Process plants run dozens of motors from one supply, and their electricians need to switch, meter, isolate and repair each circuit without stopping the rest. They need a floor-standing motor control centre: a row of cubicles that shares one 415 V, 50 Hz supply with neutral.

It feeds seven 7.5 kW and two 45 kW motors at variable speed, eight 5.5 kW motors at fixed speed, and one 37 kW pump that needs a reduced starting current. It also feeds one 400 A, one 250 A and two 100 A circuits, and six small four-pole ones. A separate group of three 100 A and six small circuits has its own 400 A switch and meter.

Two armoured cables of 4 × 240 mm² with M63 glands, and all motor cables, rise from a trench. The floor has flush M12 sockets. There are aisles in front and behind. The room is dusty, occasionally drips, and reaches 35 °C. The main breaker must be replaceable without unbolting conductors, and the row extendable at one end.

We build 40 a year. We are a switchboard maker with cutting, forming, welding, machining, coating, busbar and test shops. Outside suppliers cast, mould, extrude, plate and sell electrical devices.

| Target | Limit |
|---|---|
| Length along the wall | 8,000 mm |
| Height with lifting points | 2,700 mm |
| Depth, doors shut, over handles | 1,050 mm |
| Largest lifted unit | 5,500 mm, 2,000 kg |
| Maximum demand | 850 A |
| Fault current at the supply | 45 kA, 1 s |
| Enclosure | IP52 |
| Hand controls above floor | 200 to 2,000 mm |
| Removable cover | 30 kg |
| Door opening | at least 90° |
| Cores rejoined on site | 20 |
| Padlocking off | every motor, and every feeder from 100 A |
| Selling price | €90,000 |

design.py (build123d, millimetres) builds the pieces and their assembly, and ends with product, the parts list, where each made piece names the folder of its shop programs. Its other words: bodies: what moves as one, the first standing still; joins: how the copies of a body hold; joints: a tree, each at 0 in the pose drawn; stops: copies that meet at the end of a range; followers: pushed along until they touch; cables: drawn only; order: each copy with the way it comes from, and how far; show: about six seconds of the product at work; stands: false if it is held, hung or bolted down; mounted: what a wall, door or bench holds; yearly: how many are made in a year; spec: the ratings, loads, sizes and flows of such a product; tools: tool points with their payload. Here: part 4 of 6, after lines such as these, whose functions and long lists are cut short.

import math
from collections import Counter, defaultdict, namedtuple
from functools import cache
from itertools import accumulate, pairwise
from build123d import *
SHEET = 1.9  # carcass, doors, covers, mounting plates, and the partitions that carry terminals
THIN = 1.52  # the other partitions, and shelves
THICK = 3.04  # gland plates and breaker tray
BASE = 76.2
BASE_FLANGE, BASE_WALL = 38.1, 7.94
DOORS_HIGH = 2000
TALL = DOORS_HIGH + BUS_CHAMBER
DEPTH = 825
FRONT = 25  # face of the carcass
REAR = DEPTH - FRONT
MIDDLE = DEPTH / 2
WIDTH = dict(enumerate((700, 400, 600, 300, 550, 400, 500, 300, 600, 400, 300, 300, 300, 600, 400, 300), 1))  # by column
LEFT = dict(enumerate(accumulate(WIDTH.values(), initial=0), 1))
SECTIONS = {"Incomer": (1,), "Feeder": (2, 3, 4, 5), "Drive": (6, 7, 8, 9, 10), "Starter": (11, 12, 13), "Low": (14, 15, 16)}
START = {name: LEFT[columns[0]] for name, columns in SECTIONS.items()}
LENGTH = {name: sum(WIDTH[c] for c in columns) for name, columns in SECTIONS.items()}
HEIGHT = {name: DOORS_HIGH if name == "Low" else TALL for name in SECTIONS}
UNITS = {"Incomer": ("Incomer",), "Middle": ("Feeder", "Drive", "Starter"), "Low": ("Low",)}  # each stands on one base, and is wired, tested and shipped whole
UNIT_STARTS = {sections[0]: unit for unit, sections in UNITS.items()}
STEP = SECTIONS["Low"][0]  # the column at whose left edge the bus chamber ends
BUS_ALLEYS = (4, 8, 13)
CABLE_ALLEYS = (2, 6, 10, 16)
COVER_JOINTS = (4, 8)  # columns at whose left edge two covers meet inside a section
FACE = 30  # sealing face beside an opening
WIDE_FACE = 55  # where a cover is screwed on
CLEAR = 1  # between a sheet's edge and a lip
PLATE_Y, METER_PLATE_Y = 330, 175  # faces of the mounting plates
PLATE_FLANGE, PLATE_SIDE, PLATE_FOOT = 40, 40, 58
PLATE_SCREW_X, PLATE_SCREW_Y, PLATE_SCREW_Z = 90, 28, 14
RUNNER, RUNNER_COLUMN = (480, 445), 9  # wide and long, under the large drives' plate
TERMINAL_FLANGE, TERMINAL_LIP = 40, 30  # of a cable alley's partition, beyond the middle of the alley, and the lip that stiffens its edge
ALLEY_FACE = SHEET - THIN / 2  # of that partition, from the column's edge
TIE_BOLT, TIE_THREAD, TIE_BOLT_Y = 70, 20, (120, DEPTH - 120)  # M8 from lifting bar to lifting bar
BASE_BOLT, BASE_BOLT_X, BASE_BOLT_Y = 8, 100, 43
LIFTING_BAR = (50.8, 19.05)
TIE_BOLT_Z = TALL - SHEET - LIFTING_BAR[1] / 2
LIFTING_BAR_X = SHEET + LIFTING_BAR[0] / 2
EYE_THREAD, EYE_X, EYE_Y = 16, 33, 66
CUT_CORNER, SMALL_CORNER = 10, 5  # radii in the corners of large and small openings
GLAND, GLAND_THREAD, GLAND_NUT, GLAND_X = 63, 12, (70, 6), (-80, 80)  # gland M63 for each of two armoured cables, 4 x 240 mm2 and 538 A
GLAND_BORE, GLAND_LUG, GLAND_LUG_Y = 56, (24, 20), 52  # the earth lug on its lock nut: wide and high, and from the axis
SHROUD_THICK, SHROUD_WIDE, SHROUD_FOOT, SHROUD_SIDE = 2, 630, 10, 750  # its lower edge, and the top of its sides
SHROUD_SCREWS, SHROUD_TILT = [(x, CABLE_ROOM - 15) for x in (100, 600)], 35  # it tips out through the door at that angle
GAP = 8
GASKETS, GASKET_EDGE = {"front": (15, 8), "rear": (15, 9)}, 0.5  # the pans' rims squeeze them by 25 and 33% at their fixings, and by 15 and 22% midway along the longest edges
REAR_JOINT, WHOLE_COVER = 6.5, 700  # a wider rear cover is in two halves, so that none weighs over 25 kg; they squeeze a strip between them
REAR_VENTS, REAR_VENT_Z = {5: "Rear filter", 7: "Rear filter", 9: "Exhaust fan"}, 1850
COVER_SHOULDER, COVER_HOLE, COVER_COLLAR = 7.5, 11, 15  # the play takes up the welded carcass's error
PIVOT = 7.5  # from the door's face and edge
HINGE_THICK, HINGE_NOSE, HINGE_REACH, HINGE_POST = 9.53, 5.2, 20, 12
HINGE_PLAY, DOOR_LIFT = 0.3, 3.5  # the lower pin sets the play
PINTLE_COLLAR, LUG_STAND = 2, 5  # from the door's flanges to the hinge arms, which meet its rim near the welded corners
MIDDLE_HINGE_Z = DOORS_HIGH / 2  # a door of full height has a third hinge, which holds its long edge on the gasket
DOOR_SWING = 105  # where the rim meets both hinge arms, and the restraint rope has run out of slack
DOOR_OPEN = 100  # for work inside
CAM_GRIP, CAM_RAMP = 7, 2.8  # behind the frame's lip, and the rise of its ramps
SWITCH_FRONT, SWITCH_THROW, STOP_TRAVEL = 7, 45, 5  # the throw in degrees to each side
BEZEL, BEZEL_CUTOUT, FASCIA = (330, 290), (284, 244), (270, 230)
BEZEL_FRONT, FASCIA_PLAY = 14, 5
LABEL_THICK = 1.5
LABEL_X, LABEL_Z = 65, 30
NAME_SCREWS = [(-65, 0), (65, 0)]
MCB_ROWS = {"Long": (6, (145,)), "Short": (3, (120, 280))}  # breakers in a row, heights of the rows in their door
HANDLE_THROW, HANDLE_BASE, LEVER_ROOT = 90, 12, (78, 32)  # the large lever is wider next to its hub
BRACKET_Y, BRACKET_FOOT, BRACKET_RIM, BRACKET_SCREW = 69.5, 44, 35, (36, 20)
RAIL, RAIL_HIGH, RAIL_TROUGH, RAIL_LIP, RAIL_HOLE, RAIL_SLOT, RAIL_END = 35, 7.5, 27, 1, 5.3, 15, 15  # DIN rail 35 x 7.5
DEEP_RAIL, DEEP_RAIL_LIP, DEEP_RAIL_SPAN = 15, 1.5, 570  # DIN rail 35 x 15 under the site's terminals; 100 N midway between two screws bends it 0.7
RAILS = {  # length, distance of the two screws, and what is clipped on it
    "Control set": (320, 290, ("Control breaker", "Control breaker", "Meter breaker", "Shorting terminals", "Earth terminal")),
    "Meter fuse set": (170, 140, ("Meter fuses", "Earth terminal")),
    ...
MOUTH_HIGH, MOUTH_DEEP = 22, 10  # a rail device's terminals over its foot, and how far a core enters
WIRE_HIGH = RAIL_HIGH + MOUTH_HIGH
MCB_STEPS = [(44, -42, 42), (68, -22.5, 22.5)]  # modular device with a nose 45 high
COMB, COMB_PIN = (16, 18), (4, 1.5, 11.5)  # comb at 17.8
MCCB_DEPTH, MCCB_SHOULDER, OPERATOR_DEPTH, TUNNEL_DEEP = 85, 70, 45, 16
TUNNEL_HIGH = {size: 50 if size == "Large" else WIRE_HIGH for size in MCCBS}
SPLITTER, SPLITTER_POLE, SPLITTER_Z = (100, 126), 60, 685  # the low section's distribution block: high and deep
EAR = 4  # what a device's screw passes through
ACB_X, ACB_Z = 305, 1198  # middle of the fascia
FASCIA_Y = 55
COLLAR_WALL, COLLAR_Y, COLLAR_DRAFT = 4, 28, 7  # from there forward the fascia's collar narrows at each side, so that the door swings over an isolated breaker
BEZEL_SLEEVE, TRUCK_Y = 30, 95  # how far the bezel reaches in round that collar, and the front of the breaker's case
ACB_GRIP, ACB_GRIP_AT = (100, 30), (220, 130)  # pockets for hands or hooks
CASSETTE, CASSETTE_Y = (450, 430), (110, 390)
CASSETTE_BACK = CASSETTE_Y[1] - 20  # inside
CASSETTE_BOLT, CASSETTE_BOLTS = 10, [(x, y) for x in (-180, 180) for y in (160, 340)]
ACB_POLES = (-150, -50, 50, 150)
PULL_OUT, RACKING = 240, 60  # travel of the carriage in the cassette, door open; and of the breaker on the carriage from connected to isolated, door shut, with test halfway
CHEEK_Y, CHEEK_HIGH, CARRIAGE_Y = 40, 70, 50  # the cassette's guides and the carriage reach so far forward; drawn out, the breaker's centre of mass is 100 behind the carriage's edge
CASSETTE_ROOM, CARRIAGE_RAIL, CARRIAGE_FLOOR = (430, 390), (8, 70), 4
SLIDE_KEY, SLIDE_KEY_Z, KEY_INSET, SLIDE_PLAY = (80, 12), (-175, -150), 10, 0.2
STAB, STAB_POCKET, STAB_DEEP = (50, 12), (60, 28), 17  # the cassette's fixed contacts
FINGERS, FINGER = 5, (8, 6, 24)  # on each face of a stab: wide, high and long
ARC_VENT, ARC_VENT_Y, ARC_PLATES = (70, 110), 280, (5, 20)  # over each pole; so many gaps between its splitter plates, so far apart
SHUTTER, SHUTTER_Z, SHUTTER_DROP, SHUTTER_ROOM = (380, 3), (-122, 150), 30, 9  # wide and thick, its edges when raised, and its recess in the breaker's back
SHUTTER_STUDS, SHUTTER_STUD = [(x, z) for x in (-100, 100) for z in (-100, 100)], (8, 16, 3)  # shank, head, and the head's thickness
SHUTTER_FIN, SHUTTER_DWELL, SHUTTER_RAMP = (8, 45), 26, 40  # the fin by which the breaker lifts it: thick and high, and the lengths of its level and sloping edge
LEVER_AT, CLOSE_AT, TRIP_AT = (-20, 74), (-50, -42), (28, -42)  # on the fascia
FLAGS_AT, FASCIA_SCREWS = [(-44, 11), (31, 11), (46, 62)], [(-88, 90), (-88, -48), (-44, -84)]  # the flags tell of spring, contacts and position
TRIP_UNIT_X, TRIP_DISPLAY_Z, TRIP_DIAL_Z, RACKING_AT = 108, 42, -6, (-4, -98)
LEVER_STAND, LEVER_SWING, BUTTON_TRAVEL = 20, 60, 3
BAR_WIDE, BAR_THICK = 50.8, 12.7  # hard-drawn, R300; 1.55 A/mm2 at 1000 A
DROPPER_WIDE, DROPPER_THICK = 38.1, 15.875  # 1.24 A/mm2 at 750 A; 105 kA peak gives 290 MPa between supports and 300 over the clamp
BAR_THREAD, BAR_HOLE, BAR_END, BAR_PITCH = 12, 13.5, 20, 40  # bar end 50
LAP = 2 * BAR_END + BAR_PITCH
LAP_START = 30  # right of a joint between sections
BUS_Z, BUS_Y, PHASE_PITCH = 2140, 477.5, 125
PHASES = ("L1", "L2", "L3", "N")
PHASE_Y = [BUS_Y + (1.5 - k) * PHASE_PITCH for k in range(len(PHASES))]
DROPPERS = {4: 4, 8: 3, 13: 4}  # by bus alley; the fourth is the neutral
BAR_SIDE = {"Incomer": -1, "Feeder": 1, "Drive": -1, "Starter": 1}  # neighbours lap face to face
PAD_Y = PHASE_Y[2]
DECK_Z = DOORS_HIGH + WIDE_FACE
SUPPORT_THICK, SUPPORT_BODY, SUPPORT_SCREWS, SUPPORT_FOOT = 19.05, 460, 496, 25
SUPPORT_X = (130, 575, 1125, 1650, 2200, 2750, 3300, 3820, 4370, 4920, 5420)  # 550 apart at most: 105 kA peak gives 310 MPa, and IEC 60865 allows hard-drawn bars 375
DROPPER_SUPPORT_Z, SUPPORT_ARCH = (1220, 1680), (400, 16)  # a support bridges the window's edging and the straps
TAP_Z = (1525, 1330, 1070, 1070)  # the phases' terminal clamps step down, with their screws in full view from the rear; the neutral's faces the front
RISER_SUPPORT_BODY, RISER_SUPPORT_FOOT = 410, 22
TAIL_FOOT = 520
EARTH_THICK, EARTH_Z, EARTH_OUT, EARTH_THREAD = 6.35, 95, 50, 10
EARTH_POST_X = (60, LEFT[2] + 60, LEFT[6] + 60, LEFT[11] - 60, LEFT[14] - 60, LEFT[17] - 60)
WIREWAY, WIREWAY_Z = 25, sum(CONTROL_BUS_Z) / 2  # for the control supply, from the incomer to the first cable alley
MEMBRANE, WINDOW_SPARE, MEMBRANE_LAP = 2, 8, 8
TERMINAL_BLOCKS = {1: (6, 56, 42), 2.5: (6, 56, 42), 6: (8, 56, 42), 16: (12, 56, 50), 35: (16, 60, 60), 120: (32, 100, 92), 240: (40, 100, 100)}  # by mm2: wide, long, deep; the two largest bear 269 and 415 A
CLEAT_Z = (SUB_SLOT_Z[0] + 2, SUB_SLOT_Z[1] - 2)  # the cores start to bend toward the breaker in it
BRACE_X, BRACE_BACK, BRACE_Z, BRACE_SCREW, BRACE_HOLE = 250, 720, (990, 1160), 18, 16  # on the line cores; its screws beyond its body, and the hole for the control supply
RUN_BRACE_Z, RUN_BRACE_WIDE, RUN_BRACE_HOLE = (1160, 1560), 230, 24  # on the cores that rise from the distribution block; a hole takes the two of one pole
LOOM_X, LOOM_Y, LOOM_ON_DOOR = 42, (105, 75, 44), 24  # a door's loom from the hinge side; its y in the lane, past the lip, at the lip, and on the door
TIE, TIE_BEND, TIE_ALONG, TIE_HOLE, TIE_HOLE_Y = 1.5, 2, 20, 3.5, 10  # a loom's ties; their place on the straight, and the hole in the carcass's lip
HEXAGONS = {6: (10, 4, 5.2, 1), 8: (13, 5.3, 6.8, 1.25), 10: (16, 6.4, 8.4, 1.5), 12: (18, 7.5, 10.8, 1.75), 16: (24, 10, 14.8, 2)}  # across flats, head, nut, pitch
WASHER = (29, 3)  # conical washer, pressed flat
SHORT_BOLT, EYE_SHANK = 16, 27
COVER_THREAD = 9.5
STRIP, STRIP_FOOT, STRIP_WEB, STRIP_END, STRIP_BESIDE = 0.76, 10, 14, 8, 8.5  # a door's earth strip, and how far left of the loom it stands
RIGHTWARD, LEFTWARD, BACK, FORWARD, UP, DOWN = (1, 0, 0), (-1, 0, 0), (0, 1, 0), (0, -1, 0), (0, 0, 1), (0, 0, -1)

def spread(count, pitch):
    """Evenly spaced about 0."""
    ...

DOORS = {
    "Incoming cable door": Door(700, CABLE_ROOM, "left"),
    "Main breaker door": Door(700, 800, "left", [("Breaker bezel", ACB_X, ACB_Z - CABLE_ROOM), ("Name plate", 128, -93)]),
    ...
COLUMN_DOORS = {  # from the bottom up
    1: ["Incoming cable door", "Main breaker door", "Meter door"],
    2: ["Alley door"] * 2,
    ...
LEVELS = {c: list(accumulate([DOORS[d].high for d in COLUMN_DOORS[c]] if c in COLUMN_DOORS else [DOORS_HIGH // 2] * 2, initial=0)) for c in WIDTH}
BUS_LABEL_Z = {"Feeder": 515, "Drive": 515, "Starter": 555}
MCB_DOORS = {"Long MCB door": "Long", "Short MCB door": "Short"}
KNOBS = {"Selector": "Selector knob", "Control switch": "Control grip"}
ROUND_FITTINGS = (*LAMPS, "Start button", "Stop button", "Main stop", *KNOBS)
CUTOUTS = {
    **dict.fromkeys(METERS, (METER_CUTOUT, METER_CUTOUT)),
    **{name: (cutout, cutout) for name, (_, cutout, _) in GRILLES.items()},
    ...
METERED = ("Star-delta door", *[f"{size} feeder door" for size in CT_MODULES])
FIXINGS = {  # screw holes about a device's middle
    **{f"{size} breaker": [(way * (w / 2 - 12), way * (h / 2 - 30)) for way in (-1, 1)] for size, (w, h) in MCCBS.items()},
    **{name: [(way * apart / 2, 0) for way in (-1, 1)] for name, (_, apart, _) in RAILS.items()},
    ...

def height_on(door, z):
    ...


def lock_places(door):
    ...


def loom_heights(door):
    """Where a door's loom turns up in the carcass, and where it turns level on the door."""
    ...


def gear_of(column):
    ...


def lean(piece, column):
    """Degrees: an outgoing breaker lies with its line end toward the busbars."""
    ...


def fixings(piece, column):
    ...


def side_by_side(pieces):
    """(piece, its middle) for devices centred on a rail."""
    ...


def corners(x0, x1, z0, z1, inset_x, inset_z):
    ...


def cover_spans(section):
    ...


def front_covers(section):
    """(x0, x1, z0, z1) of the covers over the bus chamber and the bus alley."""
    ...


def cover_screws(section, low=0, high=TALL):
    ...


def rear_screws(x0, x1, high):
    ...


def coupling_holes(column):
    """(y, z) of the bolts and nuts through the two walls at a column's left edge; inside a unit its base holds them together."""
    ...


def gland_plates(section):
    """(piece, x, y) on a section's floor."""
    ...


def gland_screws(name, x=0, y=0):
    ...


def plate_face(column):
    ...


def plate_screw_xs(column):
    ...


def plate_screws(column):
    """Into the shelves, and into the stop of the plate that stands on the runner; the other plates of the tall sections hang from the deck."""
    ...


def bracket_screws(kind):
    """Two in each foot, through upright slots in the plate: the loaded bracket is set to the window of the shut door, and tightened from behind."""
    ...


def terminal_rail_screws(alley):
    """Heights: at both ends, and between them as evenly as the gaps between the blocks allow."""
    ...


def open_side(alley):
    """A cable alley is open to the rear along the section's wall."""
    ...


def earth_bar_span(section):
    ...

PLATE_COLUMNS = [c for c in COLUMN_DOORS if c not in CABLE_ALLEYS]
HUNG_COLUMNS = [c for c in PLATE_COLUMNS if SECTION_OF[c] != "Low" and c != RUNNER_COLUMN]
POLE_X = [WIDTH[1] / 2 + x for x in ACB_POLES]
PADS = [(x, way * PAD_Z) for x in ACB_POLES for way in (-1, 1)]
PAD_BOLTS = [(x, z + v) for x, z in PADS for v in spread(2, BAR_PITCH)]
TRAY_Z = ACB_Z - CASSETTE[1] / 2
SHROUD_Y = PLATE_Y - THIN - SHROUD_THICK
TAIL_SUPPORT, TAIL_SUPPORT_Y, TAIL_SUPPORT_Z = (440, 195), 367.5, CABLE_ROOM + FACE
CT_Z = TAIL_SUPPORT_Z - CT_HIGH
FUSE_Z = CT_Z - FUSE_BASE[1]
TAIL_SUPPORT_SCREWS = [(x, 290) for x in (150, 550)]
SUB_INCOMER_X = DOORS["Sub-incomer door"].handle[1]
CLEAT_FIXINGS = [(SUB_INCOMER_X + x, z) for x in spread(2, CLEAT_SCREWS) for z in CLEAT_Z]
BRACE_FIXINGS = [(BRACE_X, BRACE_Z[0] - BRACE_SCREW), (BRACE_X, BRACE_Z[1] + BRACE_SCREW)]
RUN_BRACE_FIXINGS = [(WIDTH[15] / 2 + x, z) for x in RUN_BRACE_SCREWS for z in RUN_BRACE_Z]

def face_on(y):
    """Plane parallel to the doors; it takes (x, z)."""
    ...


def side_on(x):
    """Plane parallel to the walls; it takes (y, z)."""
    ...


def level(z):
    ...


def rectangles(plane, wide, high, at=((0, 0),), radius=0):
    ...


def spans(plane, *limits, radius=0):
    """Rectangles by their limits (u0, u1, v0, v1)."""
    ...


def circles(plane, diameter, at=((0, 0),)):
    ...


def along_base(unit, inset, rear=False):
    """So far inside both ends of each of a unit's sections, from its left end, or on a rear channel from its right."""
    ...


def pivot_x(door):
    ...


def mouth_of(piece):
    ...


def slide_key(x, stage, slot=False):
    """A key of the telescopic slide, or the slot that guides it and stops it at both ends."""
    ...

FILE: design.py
def make_shutter():
    """It falls over the fixed contacts as the breaker is racked to isolated, once the finger clusters have left its windows"""
    (wide, thick), back = SHUTTER, CASSETTE_BACK - SLIDE_PLAY
    with BuildPart() as part:
        extrude(spans(face_on(back), (-wide / 2, wide / 2, *SHUTTER_Z), radius=SMALL_CORNER), thick)
        extrude(rectangles(face_on(back), *STAB_POCKET, PADS), thick, mode=Mode.SUBTRACT)
        guides = [(x, z + SHUTTER_DROP / 2 - SLIDE_PLAY) for x, z in SHUTTER_STUDS]
        extrude(rectangles(face_on(back), SHUTTER_STUD[0] + 2 * SLIDE_PLAY, SHUTTER_STUD[0] + SHUTTER_DROP + 2 * SLIDE_PLAY, guides), thick, mode=Mode.SUBTRACT)
        with BuildSketch(side_on(0)):
            with Locations((back - thick, 0)):
                Polygon((0, 0), (0, SHUTTER_FIN[1]), (-SHUTTER_DWELL - SHUTTER_RAMP, SHUTTER_FIN[1]), (-SHUTTER_DWELL - SHUTTER_RAMP, SHUTTER_DROP + 2), (-SHUTTER_DWELL, 0), align=None)
        extrude(amount=SHUTTER_FIN[0] / 2, both=True)
    return part.part


def make_carriage():
    """The cassette's two pull-out rails and the pan between them. Their slots roof the breaker's keys at both stops, and open upward only halfway, where a hoist takes it off the drawn rails."""
    half, foot, back = CASSETTE_ROOM[0] / 2 - SLIDE_PLAY, SLIDE_PLAY - CASSETTE_ROOM[1] / 2, CASSETTE_BACK
    (rail, high), gate = CARRIAGE_RAIL, back - KEY_INSET - SLIDE_KEY[0] - RACKING / 2 - CLEAR
    with BuildPart() as part:
        extrude(spans(face_on(back), (-half, half, foot, foot + high)), back - CARRIAGE_Y)
        extrude(slide_key(0, 0), CASSETTE[0] / 2, both=True)
        extrude(spans(face_on(back), (rail - half, half - rail, foot + CARRIAGE_FLOOR, 0)), back, mode=Mode.SUBTRACT)
        extrude(slide_key(0, 1, slot=True), half, both=True, mode=Mode.SUBTRACT)
        extrude(spans(side_on(0), (gate, gate + SLIDE_KEY[0] + 2 * CLEAR, SLIDE_KEY_Z[1], 0)), half, both=True, mode=Mode.SUBTRACT)
    return part.part


def make_main_breaker():
    """The draw-out part, about the middle of its fascia, which is sunk in a plain collar that slides through the door's bezel as it is racked."""
    high, middle, back = CASSETTE[1], WIDTH[1] / 2 - ACB_X, CASSETTE_BACK
    wide, face = CASSETTE_ROOM[0] - 2 * CARRIAGE_RAIL[0] - 4 * SLIDE_PLAY, face_on(FASCIA_Y)
    with BuildPart() as part:
        extrude(rectangles(face_on(back), wide, high - 50, [(middle, 0)]), back - TRUCK_Y)
        extrude(slide_key(middle, 1), wide / 2 + CARRIAGE_RAIL[0] - 1, both=True)
        extrude(rectangles(level(high / 2 - 25), 64, 6, [(middle + x, ARC_VENT_Y + y) for x in ACB_POLES for y in spread(*ARC_PLATES)]), -15, mode=Mode.SUBTRACT)  # arc chutes
        extrude(rectangles(face_on(back), SHUTTER[0] + 2 * CLEAR, high, [(middle, 0)]), SHUTTER_ROOM, mode=Mode.SUBTRACT)
        extrude(spans(side_on(middle), (back - SHUTTER_ROOM - SHUTTER_DWELL - SHUTTER_RAMP, back, 0, SHUTTER_FIN[1] + CLEAR)), SHUTTER_FIN[0] / 2 + CLEAR, both=True, mode=Mode.SUBTRACT)  # its floor lifts the shutter
        fingers = [(middle + x + u, z + v) for x, z in PADS for u in spread(FINGERS, STAB[0] / FINGERS) for v in spread(2, STAB[1] + FINGER[1])]
        extrude(rectangles(face_on(back - SHUTTER_ROOM), *FINGER[:2], fingers), -FINGER[2])  # the clusters that grip the cassette's stabs
        for way in (-1, 1):
            extrude(rectangles(side_on(middle + way * wide / 2), *ACB_GRIP, [ACB_GRIP_AT], CUT_CORNER), -way * ACB_GRIP[1], mode=Mode.SUBTRACT)
        for root, inset, mode in ((TRUCK_Y, 0, Mode.ADD), (FASCIA_Y, COLLAR_WALL, Mode.SUBTRACT)):
            sections = (root, inset), (COLLAR_Y, inset), (-BEZEL_FRONT, inset + COLLAR_DRAFT)
            loft([rectangles(face_on(y), FASCIA[0] - 2 * less, FASCIA[1] - 2 * inset, radius=6 - inset) for y, less in sections], ruled=True, mode=mode)
        extrude(rectangles(face, 38, 200, [(TRIP_UNIT_X, 0)]), 5)  # trip unit
        extrude(rectangles(face_on(FASCIA_Y - 5), 24, 16, [(TRIP_UNIT_X, TRIP_DISPLAY_Z)]), -2, mode=Mode.SUBTRACT)
        extrude(circles(face, 24, [(TRIP_UNIT_X, TRIP_DIAL_Z)]), 14)
        extrude(rectangles(face, 22, 13, FLAGS_AT), -3, mode=Mode.SUBTRACT)
        extrude(rectangles(face, 14, 14, [RACKING_AT]), -20, mode=Mode.SUBTRACT)
        extrude(circles(face, 9, FASCIA_SCREWS), 2)
        extrude(rectangles(face, 34, 48, [CLOSE_AT, TRIP_AT]), 6)
        extrude(rectangles(face_on(FASCIA_Y + 8), 18.4, 26.4, [CLOSE_AT, TRIP_AT]), 14, mode=Mode.SUBTRACT)
        extrude(rectangles(face, 12, 16, [LEVER_AT]), LEVER_STAND + 8)  # the charging lever's bearing
        extrude(circles(side_on(LEVER_AT[0]), 8.2, [(FASCIA_Y - LEVER_STAND, LEVER_AT[1])]), 6, both=True, mode=Mode.SUBTRACT)
    return part.part


def make_charging_lever():
    """About its pin; it hangs down in the fascia and is pumped outward."""
    with BuildPart() as part:
        extrude(circles(face_on(-12), 56), 6)
        extrude(spans(face_on(-12), (-7, 7, -160, 0)), 8)
        for x in (-12.2, 6.2):
            extrude(spans(side_on(x), (-12, 7, -7, 7)), 6)
        extrude(circles(side_on(0), 8), 10, both=True)
    return part.part


def make_breaker_button():
    with BuildPart() as part:
        extrude(rectangles(face_on(FASCIA_Y + 8 - BUTTON_TRAVEL), 18, 26), 16)
    return part.part


# ---------------------------------------------------------------- Fasteners; the shank points to -z

def tapping_screw(diameter, length):
    head, high = 1.9 * diameter, 0.83 * diameter
    with BuildPart() as part:
        with BuildSketch(Plane.XZ):
            Polygon((0, -length), (0.5, -length), (diameter / 2, 0.8 * diameter - length), (diameter / 2, 0), (head / 2, 0), (head / 2, 0.55 * high), (head / 3, high), (0, high), align=None)
        revolve(axis=Axis.Z)
        extrude(spans(level(high), (-2.4, 2.4, -0.5, 0.5), (-0.5, 0.5, -2.4, 2.4)), -2, mode=Mode.SUBTRACT)
    return part.part


def make_cover_screw():
    """Its shoulder seats on the carcass and sets the gasket's squeeze"""
    with BuildPart() as part:
        add(tapping_screw(5.5, FRONT + COVER_THREAD))
        extrude(circles(level(0), COVER_SHOULDER), -FRONT)
        extrude(circles(level(0), COVER_COLLAR), 1)
    return part.part

def hexagon(size, high, washer):
    """A bolt's head or a nut, on its captive conical washer if it has one."""
    with BuildPart() as part:
        with BuildSketch(level(washer)):
            RegularPolygon(HEXAGONS[size][0] / 2, 6, major_radius=False)
        extrude(amount=high)
        if washer:
            extrude(circles(level(0), WASHER[0]), washer)
    return part.part


def bolt(size, length, washer=0):
    with BuildPart() as part:
        add(hexagon(size, HEXAGONS[size][1], washer))
        extrude(circles(level(0), size), washer - length)
        chamfer(part.edges().sort_by(Axis.Z)[0], 0.6)
    return part.part


def nut(size, washer=0):
    with BuildPart() as part:
        add(hexagon(size, HEXAGONS[size][2], washer))
        Hole(size / 2)
    return part.part


def make_cable_gland():
    """Armour gland M63 x 1.5 with its cap nut. It hangs under the gland plate, inside the base; a blanking disc shuts it until the cable is drawn in."""
    with BuildPart() as part:
        extrude(circles(level(0), GLAND), -GLAND_THREAD)
        extrude(circles(level(0), GLAND + 3), 46)
        fillet(part.edges().sort_by(Axis.Z)[-1], 5)
        for z, high in ((0, 8), (18, 20)):
            with BuildSketch(level(z)):
                RegularPolygon(GLAND_NUT[0] / 2, 6, major_radius=False)
            extrude(amount=high)
        extrude(circles(level(40), GLAND_BORE), -40 - GLAND_THREAD, mode=Mode.SUBTRACT)
        extrude(circles(level(42), GLAND_BORE), 4, mode=Mode.SUBTRACT)
    return part.part


def make_gland_nut():
    """Inside the cubicle; its lug takes the armour's earth leads."""
    with BuildPart() as part:
        with BuildSketch():
            RegularPolygon(GLAND_NUT[0] / 2, 6, major_radius=False)
            Rectangle(GLAND_LUG[0], GLAND_LUG_Y, align=(Align.CENTER, Align.MIN))
            Circle(GLAND / 2, mode=Mode.SUBTRACT)
        extrude(amount=GLAND_NUT[1])
        extrude(rectangles(level(0), *GLAND_LUG, [(0, GLAND_LUG_Y)]), GLAND_LUG[1])
    return part.part


def make_eye_bolt():
    """DIN 580 M16."""
    with BuildPart() as part:
        extrude(circles(level(0), 35), 10, taper=20)
        with Locations(Location((0, 0, 32.5), (90, 0, 0))):
            Torus(24.5, 7)
        extrude(circles(level(0), EYE_THREAD), -EYE_SHANK)
    return part.part


# ---------------------------------------------------------------- Where each copy goes, what holds it and when it is fitted

PLACES = defaultdict(list)  # by piece
BODIES = defaultdict(list, frame=[])
JOINS, JOINTS, STOPS, FOLLOWERS = [], [], [], []
HEAD = {UP: (0, 0, 0), DOWN: (180, 0, 0), FORWARD: (90, 0, 0), BACK: (-90, 0, 0), RIGHTWARD: (0, 90, 0), LEFTWARD: (0, -90, 0)}  # turns +z that way
ABOUT_FACE = (0, 0, 180)
HANDED = {"left": (0, 0, 0), "right": (0, 180, 0)}  # turns a flat piece over for a door that is hinged on that side
OUT = DEPTH + 100  # far enough to leave a section at its front or rear
BASE_CHANNELS = {"Incomer": ("Incomer base channel",) * 2, "Middle": ("Middle front channel", "Middle rear channel"), "Low": ("Low base channel",) * 2}
RISERS = [f"Riser {phase}" for phase in PHASES]
SHELVES = {3: "Wide shelf", 5: "Right drive shelf", 7: "Left drive shelf", 9: "Wide shelf", 11: "Left starter shelf", 12: "Right starter shelf", 15: "Outgoing shelf"}
INCOMER_SHELVES = {1: ("Tail shelf", "Meter shelf"), 14: ("Sub-incomer shelf", "Sub-meter shelf")}
PLATES = {1: "Meter plate", 3: "Feeder plate", 5: "Right drive plate", 7: "Left drive plate", 9: "Large drive plate", 11: "Left starter plate", 12: "Right starter plate", 14: "Sub-incomer plate", 15: "Outgoing plate"}
WALLS = {
    "Incomer": ("Left end wall", "Side wall"), "Feeder": ("Feeder left wall", "Feeder right wall"), "Drive": ("Drive left wall", "Drive right wall"),
    "Starter": ("Starter left wall", "Step wall"), "Low": ("Low side wall", "Right end wall"),
}
PARTITIONS = {  # by the column on their right
    **dict.fromkeys(BUS_ALLEYS, "Bus partition"), 5: "Partition", 9: "Partition", 12: "Starter partition", 15: "Low partition",
    3: "Feeder alley partition", 7: "Left alley partition", 10: "Right alley partition", 16: "Low alley partition",
}
GROMMET_STRIPS = {3: ("Feeder", -1), 6: ("Right drive", 1), 7: ("Left drive", -1), 10: ("Large drive", 1), 11: ("Left starter", -1), 12: ("Right starter", -1), 16: ("Outgoing", 1)}  # and the side of the barrier
TERMINAL_RAILS = {2: "Feeder terminals", 6: "Drive terminals", 10: "Starter terminals", 16: "Outgoing terminals"}
HANDLE_PIECES = {("Small", 0): "Small handle", ("Small", 180): "Outgoing handle", ("Medium", 0): "Medium handle", ("Large", 0): "Large handle"}  # by the way that the lever points when off


def point(x, y, z):
    return [x, y, BASE + z]


def place(piece, x, y, z, turn=(0, 0, 0), body=None):
    """Adds a copy and gives its name."""
    PLACES[piece].append(Location(tuple(point(x, y, z)), turn))
    name = f"{piece}-{len(PLACES[piece])}"
    if body:
        BODIES[body].append(name)
    return name


def copies(piece, shape):
    return [location * shape for location in PLACES[piece]]


def join(name, how, *others):
    JOINS.extend([name, other, how] for other in others)
    return name


def put(names, *moves):
    """A step of the order; the moves (way, length) lead from the copies' place outward."""
    step = {"put": [names] if isinstance(names, str) else list(names)}
    if len(moves) == 1:
        return {**step, "from": list(moves[0][0]), "travel": moves[0][1]}
    return {**step, "path": [[length * k for k in way] for way, length in moves]} if moves else step


def sideways(side):
    return RIGHTWARD if side > 0 else LEFTWARD


def built_aside(name, steps, *moves):
    return [{"group": name, "steps": steps}, put(f"@{name}", *moves)]


def joint(name, kind, on, at, axis, travel, **more):
    """The body that it moves has the joint's name."""
    JOINTS.append({"name": name, "type": kind, "on": on, "moves": name, "at": point(*at), "axis": list(axis), "range": list(travel), **more})


def compartments(column):
    """(tag, door, foot) from the bottom up; the top compartment is A."""
    doors = COLUMN_DOORS.get(column, ())
    return [(f"{column}{'ABCDE'[len(doors) - 1 - k]}", name, LEVELS[column][k]) for k, name in enumerate(doors)]


def fit_base(unit):
    """MIG welded in a jig, with a cross channel at each end and under each joint between two sections."""
    first, *others = UNITS[unit]
    x0, x1, web = START[first], START[first] + along_base(unit, 0)[-1], FRONT + BASE_FLANGE
    front = place(BASE_CHANNELS[unit][0], x0, web, -BASE)
    rear = place(BASE_CHANNELS[unit][1], x1, DEPTH - web, -BASE, ABOUT_FACE)
    crosses = [place("Cross channel", x, web, -BASE, (0, 0, 90)) for x in (x0, *[START[section] - BASE_FLANGE / 2 for section in others])]
    crosses.append(place("Cross channel", x1, DEPTH - web, -BASE, (0, 0, -90)))
    for cross in crosses:
        join(cross, "weld", front, rear)
    return [put(front), put(crosses, (BACK, 50)), put(rear, (BACK, 50))]


def fit_carcass(section):
    """Stitch welded from left to right, hinges last. Gives the steps, and the walls and partitions by the column on their right."""
    x0, length, high, columns = START[section], LENGTH[section], HEIGHT[section], SECTIONS[section]
    left_name, right_name = WALLS[section]
    bottom = place(f"{section} floor", x0, 0, 0)
    left = join(place(left_name, x0, 0, 0), "weld", bottom)
    posts = [join(place("Earth post", x, MIDDLE - EARTH_THICK, SHEET), "weld", bottom) for x in EARTH_POST_X if x0 < x < x0 + length]
    runner = [join(place("Plate runner", LEFT[c], PLATE_Y, 0), "weld", bottom) for c in columns if c == RUNNER_COLUMN]
    steps = [put(bottom), put(posts + runner, (UP, 100)), put(left, (UP, 150))]
    upright, barrier, partitions, mullions, cross, rails = left, left, [], [], [], {}
    for column in columns:
        x, alley = LEFT[column], column in BUS_ALLEYS + CABLE_ALLEYS
        if column != columns[0]:
            barrier = join(place(PARTITIONS[column], x, 0, 0), "weld", bottom, *[name for name in cross if "shelf" in name])
            upright = join(place("Mullion", x, FRONT, WIDE_FACE), "weld", bottom, barrier, *cross)
            partitions.append(barrier)
            mullions.append(upright)
            steps += [put(barrier, (RIGHTWARD, 20), (UP, 150), (RIGHTWARD, length)), put(upright, (FORWARD, 50))]
        cross = []
        for k, z in enumerate(LEVELS[column][1:-1]):
            piece = INCOMER_SHELVES[column][k] if column in INCOMER_SHELVES else SHELVES.get(column, "Bus alley rail" if column in BUS_ALLEYS else "Cable alley rail")
            rails[column, z] = join(place(piece, x, FRONT * alley, z), "weld", *dict.fromkeys([upright] if alley else [upright, barrier]))
            cross.append(rails[column, z])
        if column == 1:
            cross.append(join(place("Breaker tray", WIDTH[1] / 2, 0, TRAY_Z), "weld", left))
        if cross:
            steps.append(put(cross, (RIGHTWARD, length)))
    right = join(place(right_name, x0 + length, DEPTH, 0, ABOUT_FACE), "weld", bottom, *cross)
    top = lintel = join(place(f"{section} roof", x0, DEPTH, high, (180, 0, 0)), "weld", left, right)
    steps.append(put(right, (UP, 5), (RIGHTWARD, 50)))
    if high == TALL:
        lintel = join(place(f"{section} deck", x0, 0, DOORS_HIGH), "weld", left, right)
        steps.append(put(lintel, (UP, 400)))
    if runner:
        steps.append(put(join(place("Plate stop", LEFT[RUNNER_COLUMN], PLATE_Y, DECK_Z), "weld", lintel), (DOWN, 20), (BACK, OUT)))
    join(lintel, "weld", *partitions, *mullions)
    bars = [join(place("Lifting bar", x0 + LIFTING_BAR_X, 0, high - SHEET), "weld", left, top), join(place("Lifting bar", x0 + length - LIFTING_BAR_X, DEPTH, high - SHEET, ABOUT_FACE), "weld", right, top)]
    steps += [put(bars, (UP, 50)), put(top, (UP, 100))]
    for column in set(columns) & set(COVER_JOINTS):
        steps.append(put(join(place("Top mullion", LEFT[column], FRONT, DECK_Z), "weld", lintel, top), (FORWARD, 50)))
        steps.append(put(join(place("Rear mullion", LEFT[column], REAR, WIDE_FACE, ABOUT_FACE), "weld", bottom, top), (BACK, 50)))
    hinges = []
    for column in columns:
        for tag, name, foot in compartments(column):
            door = DOORS[name]
            x, flange, turn = LEFT[column] + pivot_x(door), GAP / 2 + SHEET, HANDED[door.hinge]
            upper = place(f"{door.hinge.capitalize()} pintle", x, PIVOT, foot + door.high - flange - PINTLE_COLLAR)
            lower = place("Hinge lug", x, PIVOT, foot + flange + LUG_STAND + HINGE_THICK / 2, turn)
            HINGES[tag] = join(upper, "weld", rails.get((column, foot + door.high), lintel)), join(lower, "weld", rails.get((column, foot), bottom))
            hinges += HINGES[tag]
            if door.high == DOORS_HIGH:
                hinges.append(join(place("Middle lug", x, PIVOT, MIDDLE_HINGE_Z + LUG_STAND + HINGE_THICK / 2, turn), "weld", right))
    return [*steps, put(hinges, (FORWARD, 50))], dict(enumerate([left, *partitions, right], columns[0]))


def bolt_down(section):
    """Floor to base. A section that is equipped before it stands on its base takes its front bolts from behind, under the plates."""
    bolts = [place("Base bolt", START[section] + x, y, SHEET) for x, y in corners(0, LENGTH[section], 0, DEPTH, BASE_BOLT_X, BASE_BOLT_Y)]
    way_out = [(BACK, 550), (UP, 60), (BACK, OUT)] if closed_end(section) else [(BACK, 20), (UP, 60), (FORWARD, 150)]
    return [put(bolts[::2], (UP, 25), *way_out), put(bolts[1::2], (UP, 25), (FORWARD, 20), (UP, 60), (BACK, 150))]


def fit_floor_parts(section):
    """Gland plates and the terminal rails of the cable alleys."""
    x0, steps = START[section], []
    for name, x, y in gland_plates(section):
        plate = place(name, x0 + x, y, SHEET)
        if section == "Incomer":
            glands = [place("Cable gland", x + u, y, SHEET, HEAD[DOWN]) for u in GLAND_X]
            nuts = [place("Gland nut", x + u, y, SHEET + THICK) for u in GLAND_X]
            steps += built_aside("supply glands", [put(plate), put(glands, (DOWN, 30)), put(nuts, (UP, 30))], (UP, 200), (BACK, OUT))
        else:
            steps.append(put(plate, (UP, 200), (FORWARD, OUT)))
        steps.append(put([place("Sheet screw", x0 + u, v, SHEET + THICK) for u, v in gland_screws(name, x, y)], (UP, 200), (FORWARD, OUT)))
    for alley in sorted(set(SECTIONS[section]) & set(CABLE_ALLEYS)):
        x, side = middle_of(alley), open_side(alley)
        aside = TERMINAL_FLANGE + max(TERMINAL_BLOCKS[size][1] for _, _, size in TERMINALS[alley]) / 2 + 5
        steps.append(put(place(TERMINAL_RAILS[alley], x, PLATE_Y, 0), (FORWARD, 10), (UP, 10 if section == "Low" else 70), (sideways(side), aside), (BACK, 250), (sideways(-side), aside), (BACK, OUT)))
        *lower, top = [place("Sheet screw", x, PLATE_Y - DEEP_RAIL_LIP, z, HEAD[FORWARD]) for z in terminal_rail_screws(alley)]
        steps += [put(lower, (FORWARD, 150), (UP, 45), (FORWARD, OUT)), put(top, (FORWARD, 150), (DOWN, 35), (FORWARD, OUT))]
    return steps


def fit_edge_protection(section, barriers):
    """Grommet strips over the ways' windows, and edging round those of the tap cores."""
    steps, columns = [], SECTIONS[section]
    for column, barrier in barriers.items():
        half = ALLEY_FACE if "alley" in barrier else THIN / 2 if column in PARTITIONS else SHEET
        name, side = GROMMET_STRIPS.get(column, (None, 0))
        if name and column - (side < 0) in columns:
            strip = join(place(f"{name} grommet strip", LEFT[column] + side * (half + MEMBRANE / 2), 0, 0), "glue", barrier)
            round_flange = WIDTH[column - (side < 0)] - 100 if "alley" in barrier else 100
            steps.append(put(strip, (sideways(side), round_flange), (UP, 50), (BACK, OUT)))
        if column in PARTITIONS and "alley" not in barrier and section != "Low":
            steps.append(put(join(place("Partition edging", LEFT[column] + half, 0, 0), "snap", barrier), (RIGHTWARD, 60), (BACK, OUT)))
    if section == "Feeder":  # these two reach through both walls and snap behind the neighbour's
        steps.append(put(join(place("Grommet", START[section] + SHEET, MIDDLE, WIREWAY_Z), "snap", "Side wall-1"), (RIGHTWARD, 60), (BACK, OUT)))
    if section == "Low":
        steps.append(put(join(place("Wall edging", START[section] + SHEET, 0, 0), "snap", "Step wall-1"), (RIGHTWARD, 60), (BACK, OUT)))
        edge = place("Shelf edging", START[section] + SUB_INCOMER_X, PLATE_Y - TUNNEL_HIGH["Large"], LEVELS[STEP][1] + FACE, (90, 0, 90))
        steps.append(put(join(edge, "snap", "Sub-incomer shelf-1"), (UP, 60), (BACK, OUT)))
    return steps


def fit_door(column, tag, name, foot):
    """Equipped on the bench, hooked over its pintle, and held by the lower pin. Its axis is plumb, so it stays where it is left."""
    door, x0, body = DOORS[name], LEFT[column], f"door {tag}"
    hinge_side, lock_side = (LEFTWARD, RIGHTWARD) if door.hinge == "left" else (RIGHTWARD, LEFTWARD)
    sheet = place(name, x0, 0, foot, body=body)
    labels, screws, clipped, cams, unlocked, switched_off = [], [], [], [], {}, {}
    label_place = [("Door label", LABEL_X if door.hinge == "left" else door.wide - LABEL_X, LABEL_Z)] * door.label
    for piece, x, z in [*door.fittings, *label_place]:
        at = (x0 + x, 0, foot + height_on(door, z))
        fitting = place(piece, *at, body=body)
        if piece in ROUND_FITTINGS or piece in CUTOUTS:
            clipped.append(join(fitting, "snap", sheet))
        elif piece == "Name plate":
            labels.append(fitting)
            screws += [place("Name plate screw", at[0] + u, -LABEL_THICK, at[2] + v, HEAD[FORWARD], body) for u, v in NAME_SCREWS]
        else:
            labels.append(join(fitting, "glue", sheet))
        if piece in KNOBS:
            clipped.append(place(KNOBS[piece], *at, body=f"switch {tag}"))
            joint(f"switch {tag}", "hinge", body, at, BACK, (-SWITCH_THROW, SWITCH_THROW), holds_by=[fitting, clipped[-1]] if piece == "Selector" else "hand")
        if piece == "Main stop":
            clipped.append(place("Main stop head", *at, body="main stop"))
            joint("main stop", "slide", body, at, BACK, (0, STOP_TRAVEL), holds_by=[fitting, clipped[-1]])
    if door.handle:
        size, x, z, angle = door.handle
        turned = angle % 180  # from off
        at, piece = (x0 + x, 0, foot + height_on(door, z)), HANDLE_PIECES[size, angle - turned]
        pair = [join(place(f"{piece} base", *at, body=body), "snap", sheet), place(piece, *at, (0, turned, 0), f"handle {tag}")]
        joint(f"handle {tag}", "hinge", body, at, BACK, (-turned, HANDLE_THROW - turned), holds_by=pair)
        HANDLE_AT[at[0], at[2]] = tag, pair[1], turned
        switched_off = {f"{part} {tag}": -turned for part in ("handle", "shaft")}
        clipped += pair
    for k, (x, z) in enumerate(lock_places(door), 1):
        at, lock = (x0 + x, 0, foot + z), f"lock {tag}{k}"
        clipped.append(join(place("Lock housing", *at, body=body), "snap", sheet))
        cams.append(place("Lock cam", *at, HANDED[door.hinge], lock))
        joint(lock, "hinge", body, at, BACK if (k > 1) == (door.hinge == "left") else FORWARD, (0, 90), holds_by=[clipped[-1], cams[-1]])
        unlocked[lock] = 90
    pins = [place("Hinge pin", x0 + pivot_x(door), PIVOT, foot + GAP / 2 + SHEET + HINGE_PLAY)]
    joint(body, "hinge", "frame", (x0 + pivot_x(door), PIVOT, foot + door.high / 2), DOWN if door.hinge == "left" else UP, (0, DOOR_SWING), after=switched_off | unlocked)
    STOPS.append({"joint": body, "at": DOOR_SWING, "between": [sheet, HINGES[tag][0]]})
    UNLOCKED[tag] = unlocked
    hang_stay(column, tag, name, foot)
    bench = [put(sheet)]
    if name in CIRCUITS:  # spot welded before the door is coated
        x, z = inside(column, hinge_side[0], LOOM_X) - STRIP_BESIDE, foot + loom_heights(door)[1] - TIE_ALONG
        bench.append(put(join(place("Earth strip", x, SHEET, z, body=body), "weld", sheet), (BACK, 50)))
    if door.high == DOORS_HIGH:  # TIG welded before the door is coated
        tab = place("Hinge tab", x0 + pivot_x(door), PIVOT, MIDDLE_HINGE_Z - SHEET / 2, HANDED[door.hinge], body)
        bench.append(put(join(tab, "weld", sheet), (BACK, 50)))
        pins.append(place("Hinge pin", x0 + pivot_x(door), PIVOT, MIDDLE_HINGE_Z + HINGE_PLAY))
    bench += [*[put(names, (FORWARD, 20)) for names in (labels, screws) if names], put(clipped, (FORWARD, 100)), put(cams, (BACK, 80))]
    way_in = [(UP, 85), (lock_side, 140 if column == 1 else 30)]
    if tag == "1B":  # over the breaker tray
        way_in.append((UP, 120))
    if tag == "1C":  # beside the shroud
        way_in = [(UP, 85), (lock_side, 30), (BACK, 60), (hinge_side, 22), (BACK, 450), (lock_side, 120)]
    if column in CABLE_ALLEYS:  # past the terminals and the earth post
        way_in = [(UP, 150), (lock_side, abs(door.wide / 2 + open_side(column) * door.wide / 4 - pivot_x(door)))]
    return [*built_aside(body, bench, (UP, DOOR_LIFT), (hinge_side, CAM_GRIP + 0.5), (FORWARD, 150)), put(pins, *way_in, (BACK, OUT))]


def fit_plate(column):
    """A mounting plate is equipped on the bench and goes in from behind."""
    x0, y = LEFT[column], plate_face(column)
    plate = place(PLATES[column], x0, y, 0)
    bench, devices, screws, clipped, combs = [put(plate)], [], [], [], []
    gear = [(*item, y) for item in gear_of(column)]
    metered = [way.gear[breaker_of(way)] for way in ways_of(column) if way.name in METERED]
    if kind := MCB_DOORS.get(COLUMN_DOORS[column][0]):
        rail, middle = f"{kind} rail", WIDTH[column] / 2
        bench.append(put(place(f"{kind} MCB bracket", x0 + middle, BRACKET_Y, 0), (FORWARD, 50)))
        bench.append(put([place("Sheet screw", x0 + middle + x, y + SHEET, z, HEAD[BACK]) for x, z in bracket_screws(kind)], (BACK, 80)))
        gear += [(rail, middle, z, RAILS[rail][2], BRACKET_Y) for z in MCB_ROWS[kind][1]]
    for piece, x, z, on_rail, face in gear:
        name = piece.replace("breaker", "metered breaker") if (x0 + x, z) in metered else piece
        device = place(name, x0 + x, face, z, (0, lean(piece, column), 0))
        devices.append(device)
        screw, grip = ("Sheet screw", RAIL_LIP) if piece in RAILS else ("Screw", EAR)
        screws += [place(screw, x0 + x + u, face - grip, z + v, HEAD[FORWARD]) for u, v in fixings(piece, column)]
        if "Miniature breaker" in on_rail:  # their upper terminals clamp the comb's pins
            clipped += [join(place(item, x0 + x + u, face - RAIL_HIGH, z), "snap", device) for item, u in side_by_side(on_rail)]
            pins = face - WIRE_HIGH + (mouth_of("Miniature breaker") - COMB_PIN[1]) / 2
            combs.append(join(place(f"{kind} comb", x0 + x, pins, z + MCB_STEPS[0][2] - MOUTH_DEEP), "clamp", *clipped[-len(on_rail):]))
        if (x0 + x, z) in HANDLE_AT:  # the door's handle turns the shaft by its blade
            tag, lever, turned = HANDLE_AT[x0 + x, z]
            shaft = place(f"{name} shaft", x0 + x, 0, z, (0, turned, 0), f"shaft {tag}")
            joint(f"shaft {tag}", "hinge", "frame", (x0 + x, y - MCCB_DEPTH - OPERATOR_DEPTH, z), BACK, (-turned, HANDLE_THROW - turned), holds_by=[device, shaft])
            FOLLOWERS.append({"joint": f"shaft {tag}", "between": [shaft, lever], "pushed": True})
            devices.append(shaft)
    bench += [put(names, (FORWARD, 350)) for names in (devices, screws, clipped[::2], clipped[1::2]) if names]
    bench += [put(name, (UP, 20), (FORWARD, 100)) for name in combs]
    if column == 14:
        back = y + SHEET
        bench.append(put([*[place("Core cleat", x0 + SUB_INCOMER_X, back, z) for z in CLEAT_Z], place("Core brace", x0 + BRACE_X, 0, 0)], (BACK, 50)))
        for holes, grip in ((CLEAT_FIXINGS, SUPPORT_THICK), (BRACE_FIXINGS, SUPPORT_FOOT)):
            bench.append(put([place("Support screw", x0 + x, back + grip, z, HEAD[BACK]) for x, z in holes], (BACK, 400)))
    if column == 15:
        middle = x0 + WIDTH[column] / 2
        bench.append(put(place("Distribution block", middle, y + SHEET, SPLITTER_Z), (BACK, 50)))
        bench.append(put([place("Screw", middle + x, y + SHEET + EAR, SPLITTER_Z, HEAD[BACK]) for x, _ in FIXINGS["Distribution block"]], (BACK, 150)))
        bench.append(put([place("Outgoing brace", middle, 0, z) for z in RUN_BRACE_Z], (BACK, 50)))
        bench.append(put([place("Support screw", x0 + x, y + SHEET + SUPPORT_FOOT, z, HEAD[BACK]) for x, z in RUN_BRACE_FIXINGS], (BACK, 150)))
    steps = built_aside(f"plate {column}", bench, (BACK, OUT))
    if column != 1:  # the incomer's shares its lower screws with the riser support
        steps.append(put([place("Sheet screw", x0 + x, y + SHEET, z, HEAD[BACK]) for x, z in plate_screws(column)], (BACK, OUT)))
    if column == RUNNER_COLUMN:
        steps.append(put([place("Sheet screw", x0 + x, y + PLATE_SCREW_Y, PLATE_FOOT + SHEET) for x in plate_screw_xs(column)], (UP, 30), (BACK, OUT)))
    if column in HUNG_COLUMNS:
        steps.append(put([place("Sheet screw", x0 + x, y + PLATE_SCREW_Y, DECK_Z - 2 * SHEET, HEAD[DOWN]) for x in plate_screw_xs(column)], (DOWN, 30), (BACK, OUT)))
    return steps


def fit_shroud():
    """Tilted through the door's opening, stood upright and screwed to the shelf."""
    tilt = {"at": point(0, SHROUD_Y, SHROUD_FOOT), "axis": list(RIGHTWARD), "angle": SHROUD_TILT}
    screws = [place("Sheet screw", x, SHROUD_Y, z, HEAD[FORWARD]) for x, z in SHROUD_SCREWS]
    return [{**put(place("Shroud", 0, 0, 0), (UP, 70), (FORWARD, OUT)), "turn": tilt}, put(screws, (FORWARD, 150), (DOWN, 50), (FORWARD, OUT))]


def fit_main_breaker():
    """The cassette with its breaker, the tails with their transformers and fuses, and the risers."""
    middle, bar_y = WIDTH[1] / 2, PAD_Y + BAR_THICK / 2
    cassette = place("Cassette", middle, 0, ACB_Z)
    carriage = place("Carriage", middle, 0, ACB_Z, body="carriage")
    truck = place("Main breaker", ACB_X, 0, ACB_Z, body="draw-out")
    opened = {"after": {**UNLOCKED["1B"], "door 1B": DOOR_OPEN, "draw-out": RACKING}}
    for name, on, pair, travel, first in (("carriage", "frame", [cassette, carriage], PULL_OUT, opened), ("draw-out", "carriage", [carriage, truck], RACKING, {})):
        joint(name, "slide", on, (middle, CASSETTE_Y[0], ACB_Z), FORWARD, (0, travel), holds_by=pair, **first)
        STOPS.append({"joint": name, "at": travel, "between": pair})
    pin = (ACB_X + LEVER_AT[0], FASCIA_Y - LEVER_STAND, ACB_Z + LEVER_AT[1])
    shutter = place("Shutter", middle, 0, ACB_Z, body="shutter")
    joint("shutter", "slide", "frame", (middle, CASSETTE_BACK, ACB_Z), DOWN, (0, SHUTTER_DROP))
    STOPS.append({"joint": "shutter", "at": SHUTTER_DROP, "between": [shutter, cassette]})
    FOLLOWERS.append({"joint": "shutter", "between": [shutter, truck], "toward": 1})
    unit = [cassette, shutter, carriage, truck, place("Charging lever", *pin, body="charging lever")]
    joint("charging lever", "hinge", "draw-out", pin, LEFTWARD, (0, LEVER_SWING), holds_by="hand")
    for piece, (x, z) in (("Close button", CLOSE_AT), ("Trip button", TRIP_AT)):
        unit.append(place(piece, ACB_X + x, 0, ACB_Z + z, body=piece.lower()))
        joint(piece.lower(), "slide", "draw-out", (ACB_X + x, FASCIA_Y, ACB_Z + z), BACK, (0, BUTTON_TRAVEL), holds_by="hand")
    support = place("Tail support", 0, 0, TAIL_SUPPORT_Z)
    tails = [place(f"Tail {phase}", x, bar_y, TAIL_FOOT) for phase, x in zip(PHASES, POLE_X)]
    fuses = join(place("Tap fuse base", middle, bar_y, FUSE_Z), "clamp", *tails)
    transformers = [join(place("Current transformer", x, bar_y, CT_Z), "rests", fuses) for x in POLE_X[:3]]
    risers, screws = [place(piece, x, PAD_Y, 0) for piece, x in zip(RISERS, POLE_X)], plate_screws(1)
    return [
        put(unit, (BACK, OUT)),
        put([place("Cassette bolt", middle + x, y, TRAY_Z - THICK, HEAD[DOWN]) for x, y in CASSETTE_BOLTS], (DOWN, 70), (BACK, OUT)),
        *built_aside("tails", [put(support), put(tails, (UP, 400)), put(transformers, (DOWN, 400)), put(fuses, (DOWN, 400))], (BACK, OUT)),
        put([place("Support screw", x, y, TAIL_SUPPORT_Z + SUPPORT_THICK) for x, y in TAIL_SUPPORT_SCREWS], (UP, 45), (BACK, OUT)),
        *built_aside("risers", [put(place("Riser support", 0, 0, screws[0][1])), put(risers, (UP, 400))], (BACK, 15), (DOWN, 130), (BACK, OUT)),
        put([place("Riser support screw", x, METER_PLATE_Y + SHEET + RISER_SUPPORT_FOOT, z, HEAD[BACK]) for x, z in screws], (BACK, OUT)),
        put([place("Terminal bolt", middle + x, PAD_Y + BAR_THICK, ACB_Z + z, HEAD[BACK]) for x, z in PAD_BOLTS], (BACK, OUT)),
    ]


def through_bolts(places, piece="Bar bolt", front=BAR_THICK):
    """M12 through two bars, from the front of the bus chamber."""
    return put([place(piece, x, y - front, BUS_Z, HEAD[FORWARD]) for x, y in places], (FORWARD, 50), (UP, 60), (FORWARD, OUT))


def closed_end(section):
    """The last tall section has no window on its right, so its main bars go in from the left before it joins the lineup."""
    return SECTIONS[section][-1] + 1 == STEP


def dropper_shift(section):
    """From the plane in which a dropper lies on its main bar to its middle."""
    return -BAR_SIDE[section] * DROPPER_THICK / 2


def fit_bars(section):
    """Supports, droppers and main bars of a tall section."""
    x0, length, side = START[section], LENGTH[section], BAR_SIDE[section] * BAR_THICK / 2
    stations = [x for x in SUPPORT_X if x0 < x < x0 + length]
    feet = [way * SUPPORT_SCREWS / 2 for way in (-1, 1)]
    steps = [
        put([place("Main bar support", x, BUS_Y + side, DECK_Z) for x in stations], (UP, 20), (FORWARD, OUT)),
        put([place("Support screw", x, BUS_Y + side + y, DECK_Z + SUPPORT_FOOT) for x in stations for y in feet], (UP, 40), (LEFTWARD, 30), (FORWARD, OUT)),
    ]
    taps, bolts, (front, back) = list(zip(POLE_X, PHASE_Y)), "Bar bolt", (BAR_THICK, BAR_THICK)
    for column in set(SECTIONS[section]) & set(BUS_ALLEYS):
        shift, bolts, (front, back) = dropper_shift(section), "Dropper bolt", (DROPPER_THICK, BAR_THICK)[::BAR_SIDE[section]]
        face, taps = LEFT[column] + THIN / 2, [(LEFT[column] + WIDTH[column] / 2, y) for y in PHASE_Y[:DROPPERS[column]]]
        lower, upper = [place("Dropper support", face, BUS_Y + shift, z, HEAD[RIGHTWARD]) for z in DROPPER_SUPPORT_Z]
        droppers = [place(f"Dropper {phase}", x, y + shift, BUS_Z) for phase, (x, y) in zip(PHASES, taps)]
        clamps = [join(place("Tap clamp", x, y + shift, z, (0, 0, 180 * (phase == "N"))), "clamp", bar) for phase, (x, y), z, bar in zip(PHASES, taps, TAP_Z, droppers)]
        bench = [put(upper), put(droppers, (DOWN, 550)), put(clamps[:2], (DOWN, 300)), put(lower, (DOWN, 300)), put(clamps[2:], (DOWN, 250))]
        steps += built_aside(f"droppers {column}", bench, (RIGHTWARD, 10), (DOWN, 150), (RIGHTWARD, 30), (BACK, OUT))
        screws = [place("Support screw", face + SUPPORT_FOOT, BUS_Y + shift + y, z, HEAD[RIGHTWARD]) for z in DROPPER_SUPPORT_Z for y in feet]
        steps.append(put(screws, (RIGHTWARD, 50), (UP, 40), (BACK, OUT)))
    bars = [place(f"{section} main bar {phase}", x0, y + side, BUS_Z) for phase, y in zip(PHASES, PHASE_Y)]
    steps.append(put(bars, (LEFTWARD if closed_end(section) else RIGHTWARD, length + 50)))
    steps.append(through_bolts(taps, bolts, front))
    steps.append(put([place("Bar nut", x, y + back, BUS_Z, HEAD[BACK]) for x, y in taps], (BACK, 25), (UP, 60), (BACK, OUT)))
    return steps


def fit_section(section):
    x0, length, columns = START[section], LENGTH[section], SECTIONS[section]
    carcass, barriers = fit_carcass(section)
    left_wall = barriers[columns[0]]
    steps = built_aside(f"{unit} base", fit_base(unit), (RIGHTWARD, 100)) if (unit := UNIT_STARTS.get(section)) else []
    steps += [*built_aside(f"{section} carcass", carcass, (RIGHTWARD, 200)), *fit_edge_protection(section, barriers)]
    if not closed_end(section):
        steps += bolt_down(section)
    steps += fit_floor_parts(section)
    steps.append(put([place("Eye bolt", x0 + x, y, HEIGHT[section]) for x, y in corners(0, length, 0, DEPTH, EYE_X, EYE_Y)], (UP, 50)))
    steps.append(put(join(place(f"{section} front gasket", x0, FRONT, 0), "glue", left_wall), (FORWARD, 50)))
    if section == "Incomer":
        steps += fit_shroud()
    for column in columns:
        for compartment in compartments(column):
            steps += fit_door(column, *compartment)
    for column in columns:
        if column in PLATE_COLUMNS:
            steps += fit_plate(column)
    if section == "Incomer":
        steps += fit_main_breaker()
    if section in BAR_SIDE:
        steps += fit_bars(section)
    earth = place(f"{section} earth bar", earth_bar_span(section)[0], MIDDLE + BAR_SIDE.get(section, -1) * EARTH_THICK / 2, EARTH_Z)
    steps.append(put(earth, (RIGHTWARD, length + 200)))
    steps.append(put(join(place(f"{section} rear gasket", x0, REAR + GASKETS["rear"][1], 0), "glue", left_wall), (BACK, 50)))
    return steps

def fit_coupling(section):
    """Bolts a section's left wall, lifting bar and main bars to those of its neighbour."""
    x = START[section]
    steps = []
    for piece, way in (("Coupling bolt", LEFTWARD), ("Coupling nut", RIGHTWARD)) if section in UNIT_STARTS else ():
        names = [place(piece, x + way[0] * SHEET, y, z, HEAD[way]) for y, z in coupling_holes(SECTIONS[section][0])]
        half = len(names) // 2
        steps += [put(names[:half], (way, 20), (BACK, 500), (way, 50), (BACK, 400)), put(names[half:], (way, 70), (BACK, 200))]
    if section in BAR_SIDE:
        for y, way, out in zip(TIE_BOLT_Y, (RIGHTWARD, LEFTWARD), (FORWARD, BACK)):
            steps.append(put(place("Tie bolt", x + way[0] * (SHEET + LIFTING_BAR[0]), y, TIE_BOLT_Z, HEAD[way]), (way, TIE_BOLT + 10), (DOWN, 70), (out, 300)))
        lap = x + LAP_START + LAP / 2
        steps.append(through_bolts([(lap + way * BAR_PITCH / 2, y) for y in PHASE_Y for way in (-1, 1)]))
        steps.append(put([place("Nut plate", lap, y + BAR_THICK, BUS_Z) for y in PHASE_Y], (BACK, 25), (RIGHTWARD, 10), (UP, 60), (BACK, OUT)))
    return steps


def fit_covers(section):
    x0, high = START[section], HEIGHT[section]
    steps, screws = [], []
    for a, b in cover_spans(section):
        vents = [(piece, middle_of(c)) for c, piece in REAR_VENTS.items() if a < middle_of(c) - x0 < b]
        plain = "Low rear cover" if section == "Low" else f"Rear cover {b - a}"
        steps.append(put(place(plain, x0 + b, DEPTH, 0, ABOUT_FACE), (BACK, 50)))
        if b - a > WHOLE_COVER:
            cover = place(f"Vented cover {b - a}" if vents else plain, x0 + a, DEPTH, high, HEAD[DOWN])
            steps.append(put(cover, (BACK, 50)))
            steps += [put(join(place(piece, x, DEPTH, REAR_VENT_Z, ABOUT_FACE), "snap", cover), (BACK, 150)) for piece, x in vents]
        screws += [place("Cover screw", x0 + x, DEPTH, z, HEAD[BACK]) for x, z in rear_screws(a, b, high)]
    steps.append(put(screws, (BACK, 50)))
    for a, b, foot, _ in front_covers(section):
        cover = place(f"Top cover {b - a}" if foot == DOORS_HIGH else "Bus alley cover", x0 + a, 0, foot)
        steps.append(put(cover, (FORWARD, 100)))
        if foot < DOORS_HIGH:
            steps.append(put(join(place("Alley label", x0 + (a + b) / 2, 0, foot + BUS_LABEL_Z[section]), "glue", cover), (FORWARD, 100)))
    if screws := [place("Cover screw", x0 + x, 0, z, HEAD[FORWARD]) for x, z in cover_screws(section)]:
        steps.append(put(screws, (FORWARD, 100)))
    return steps
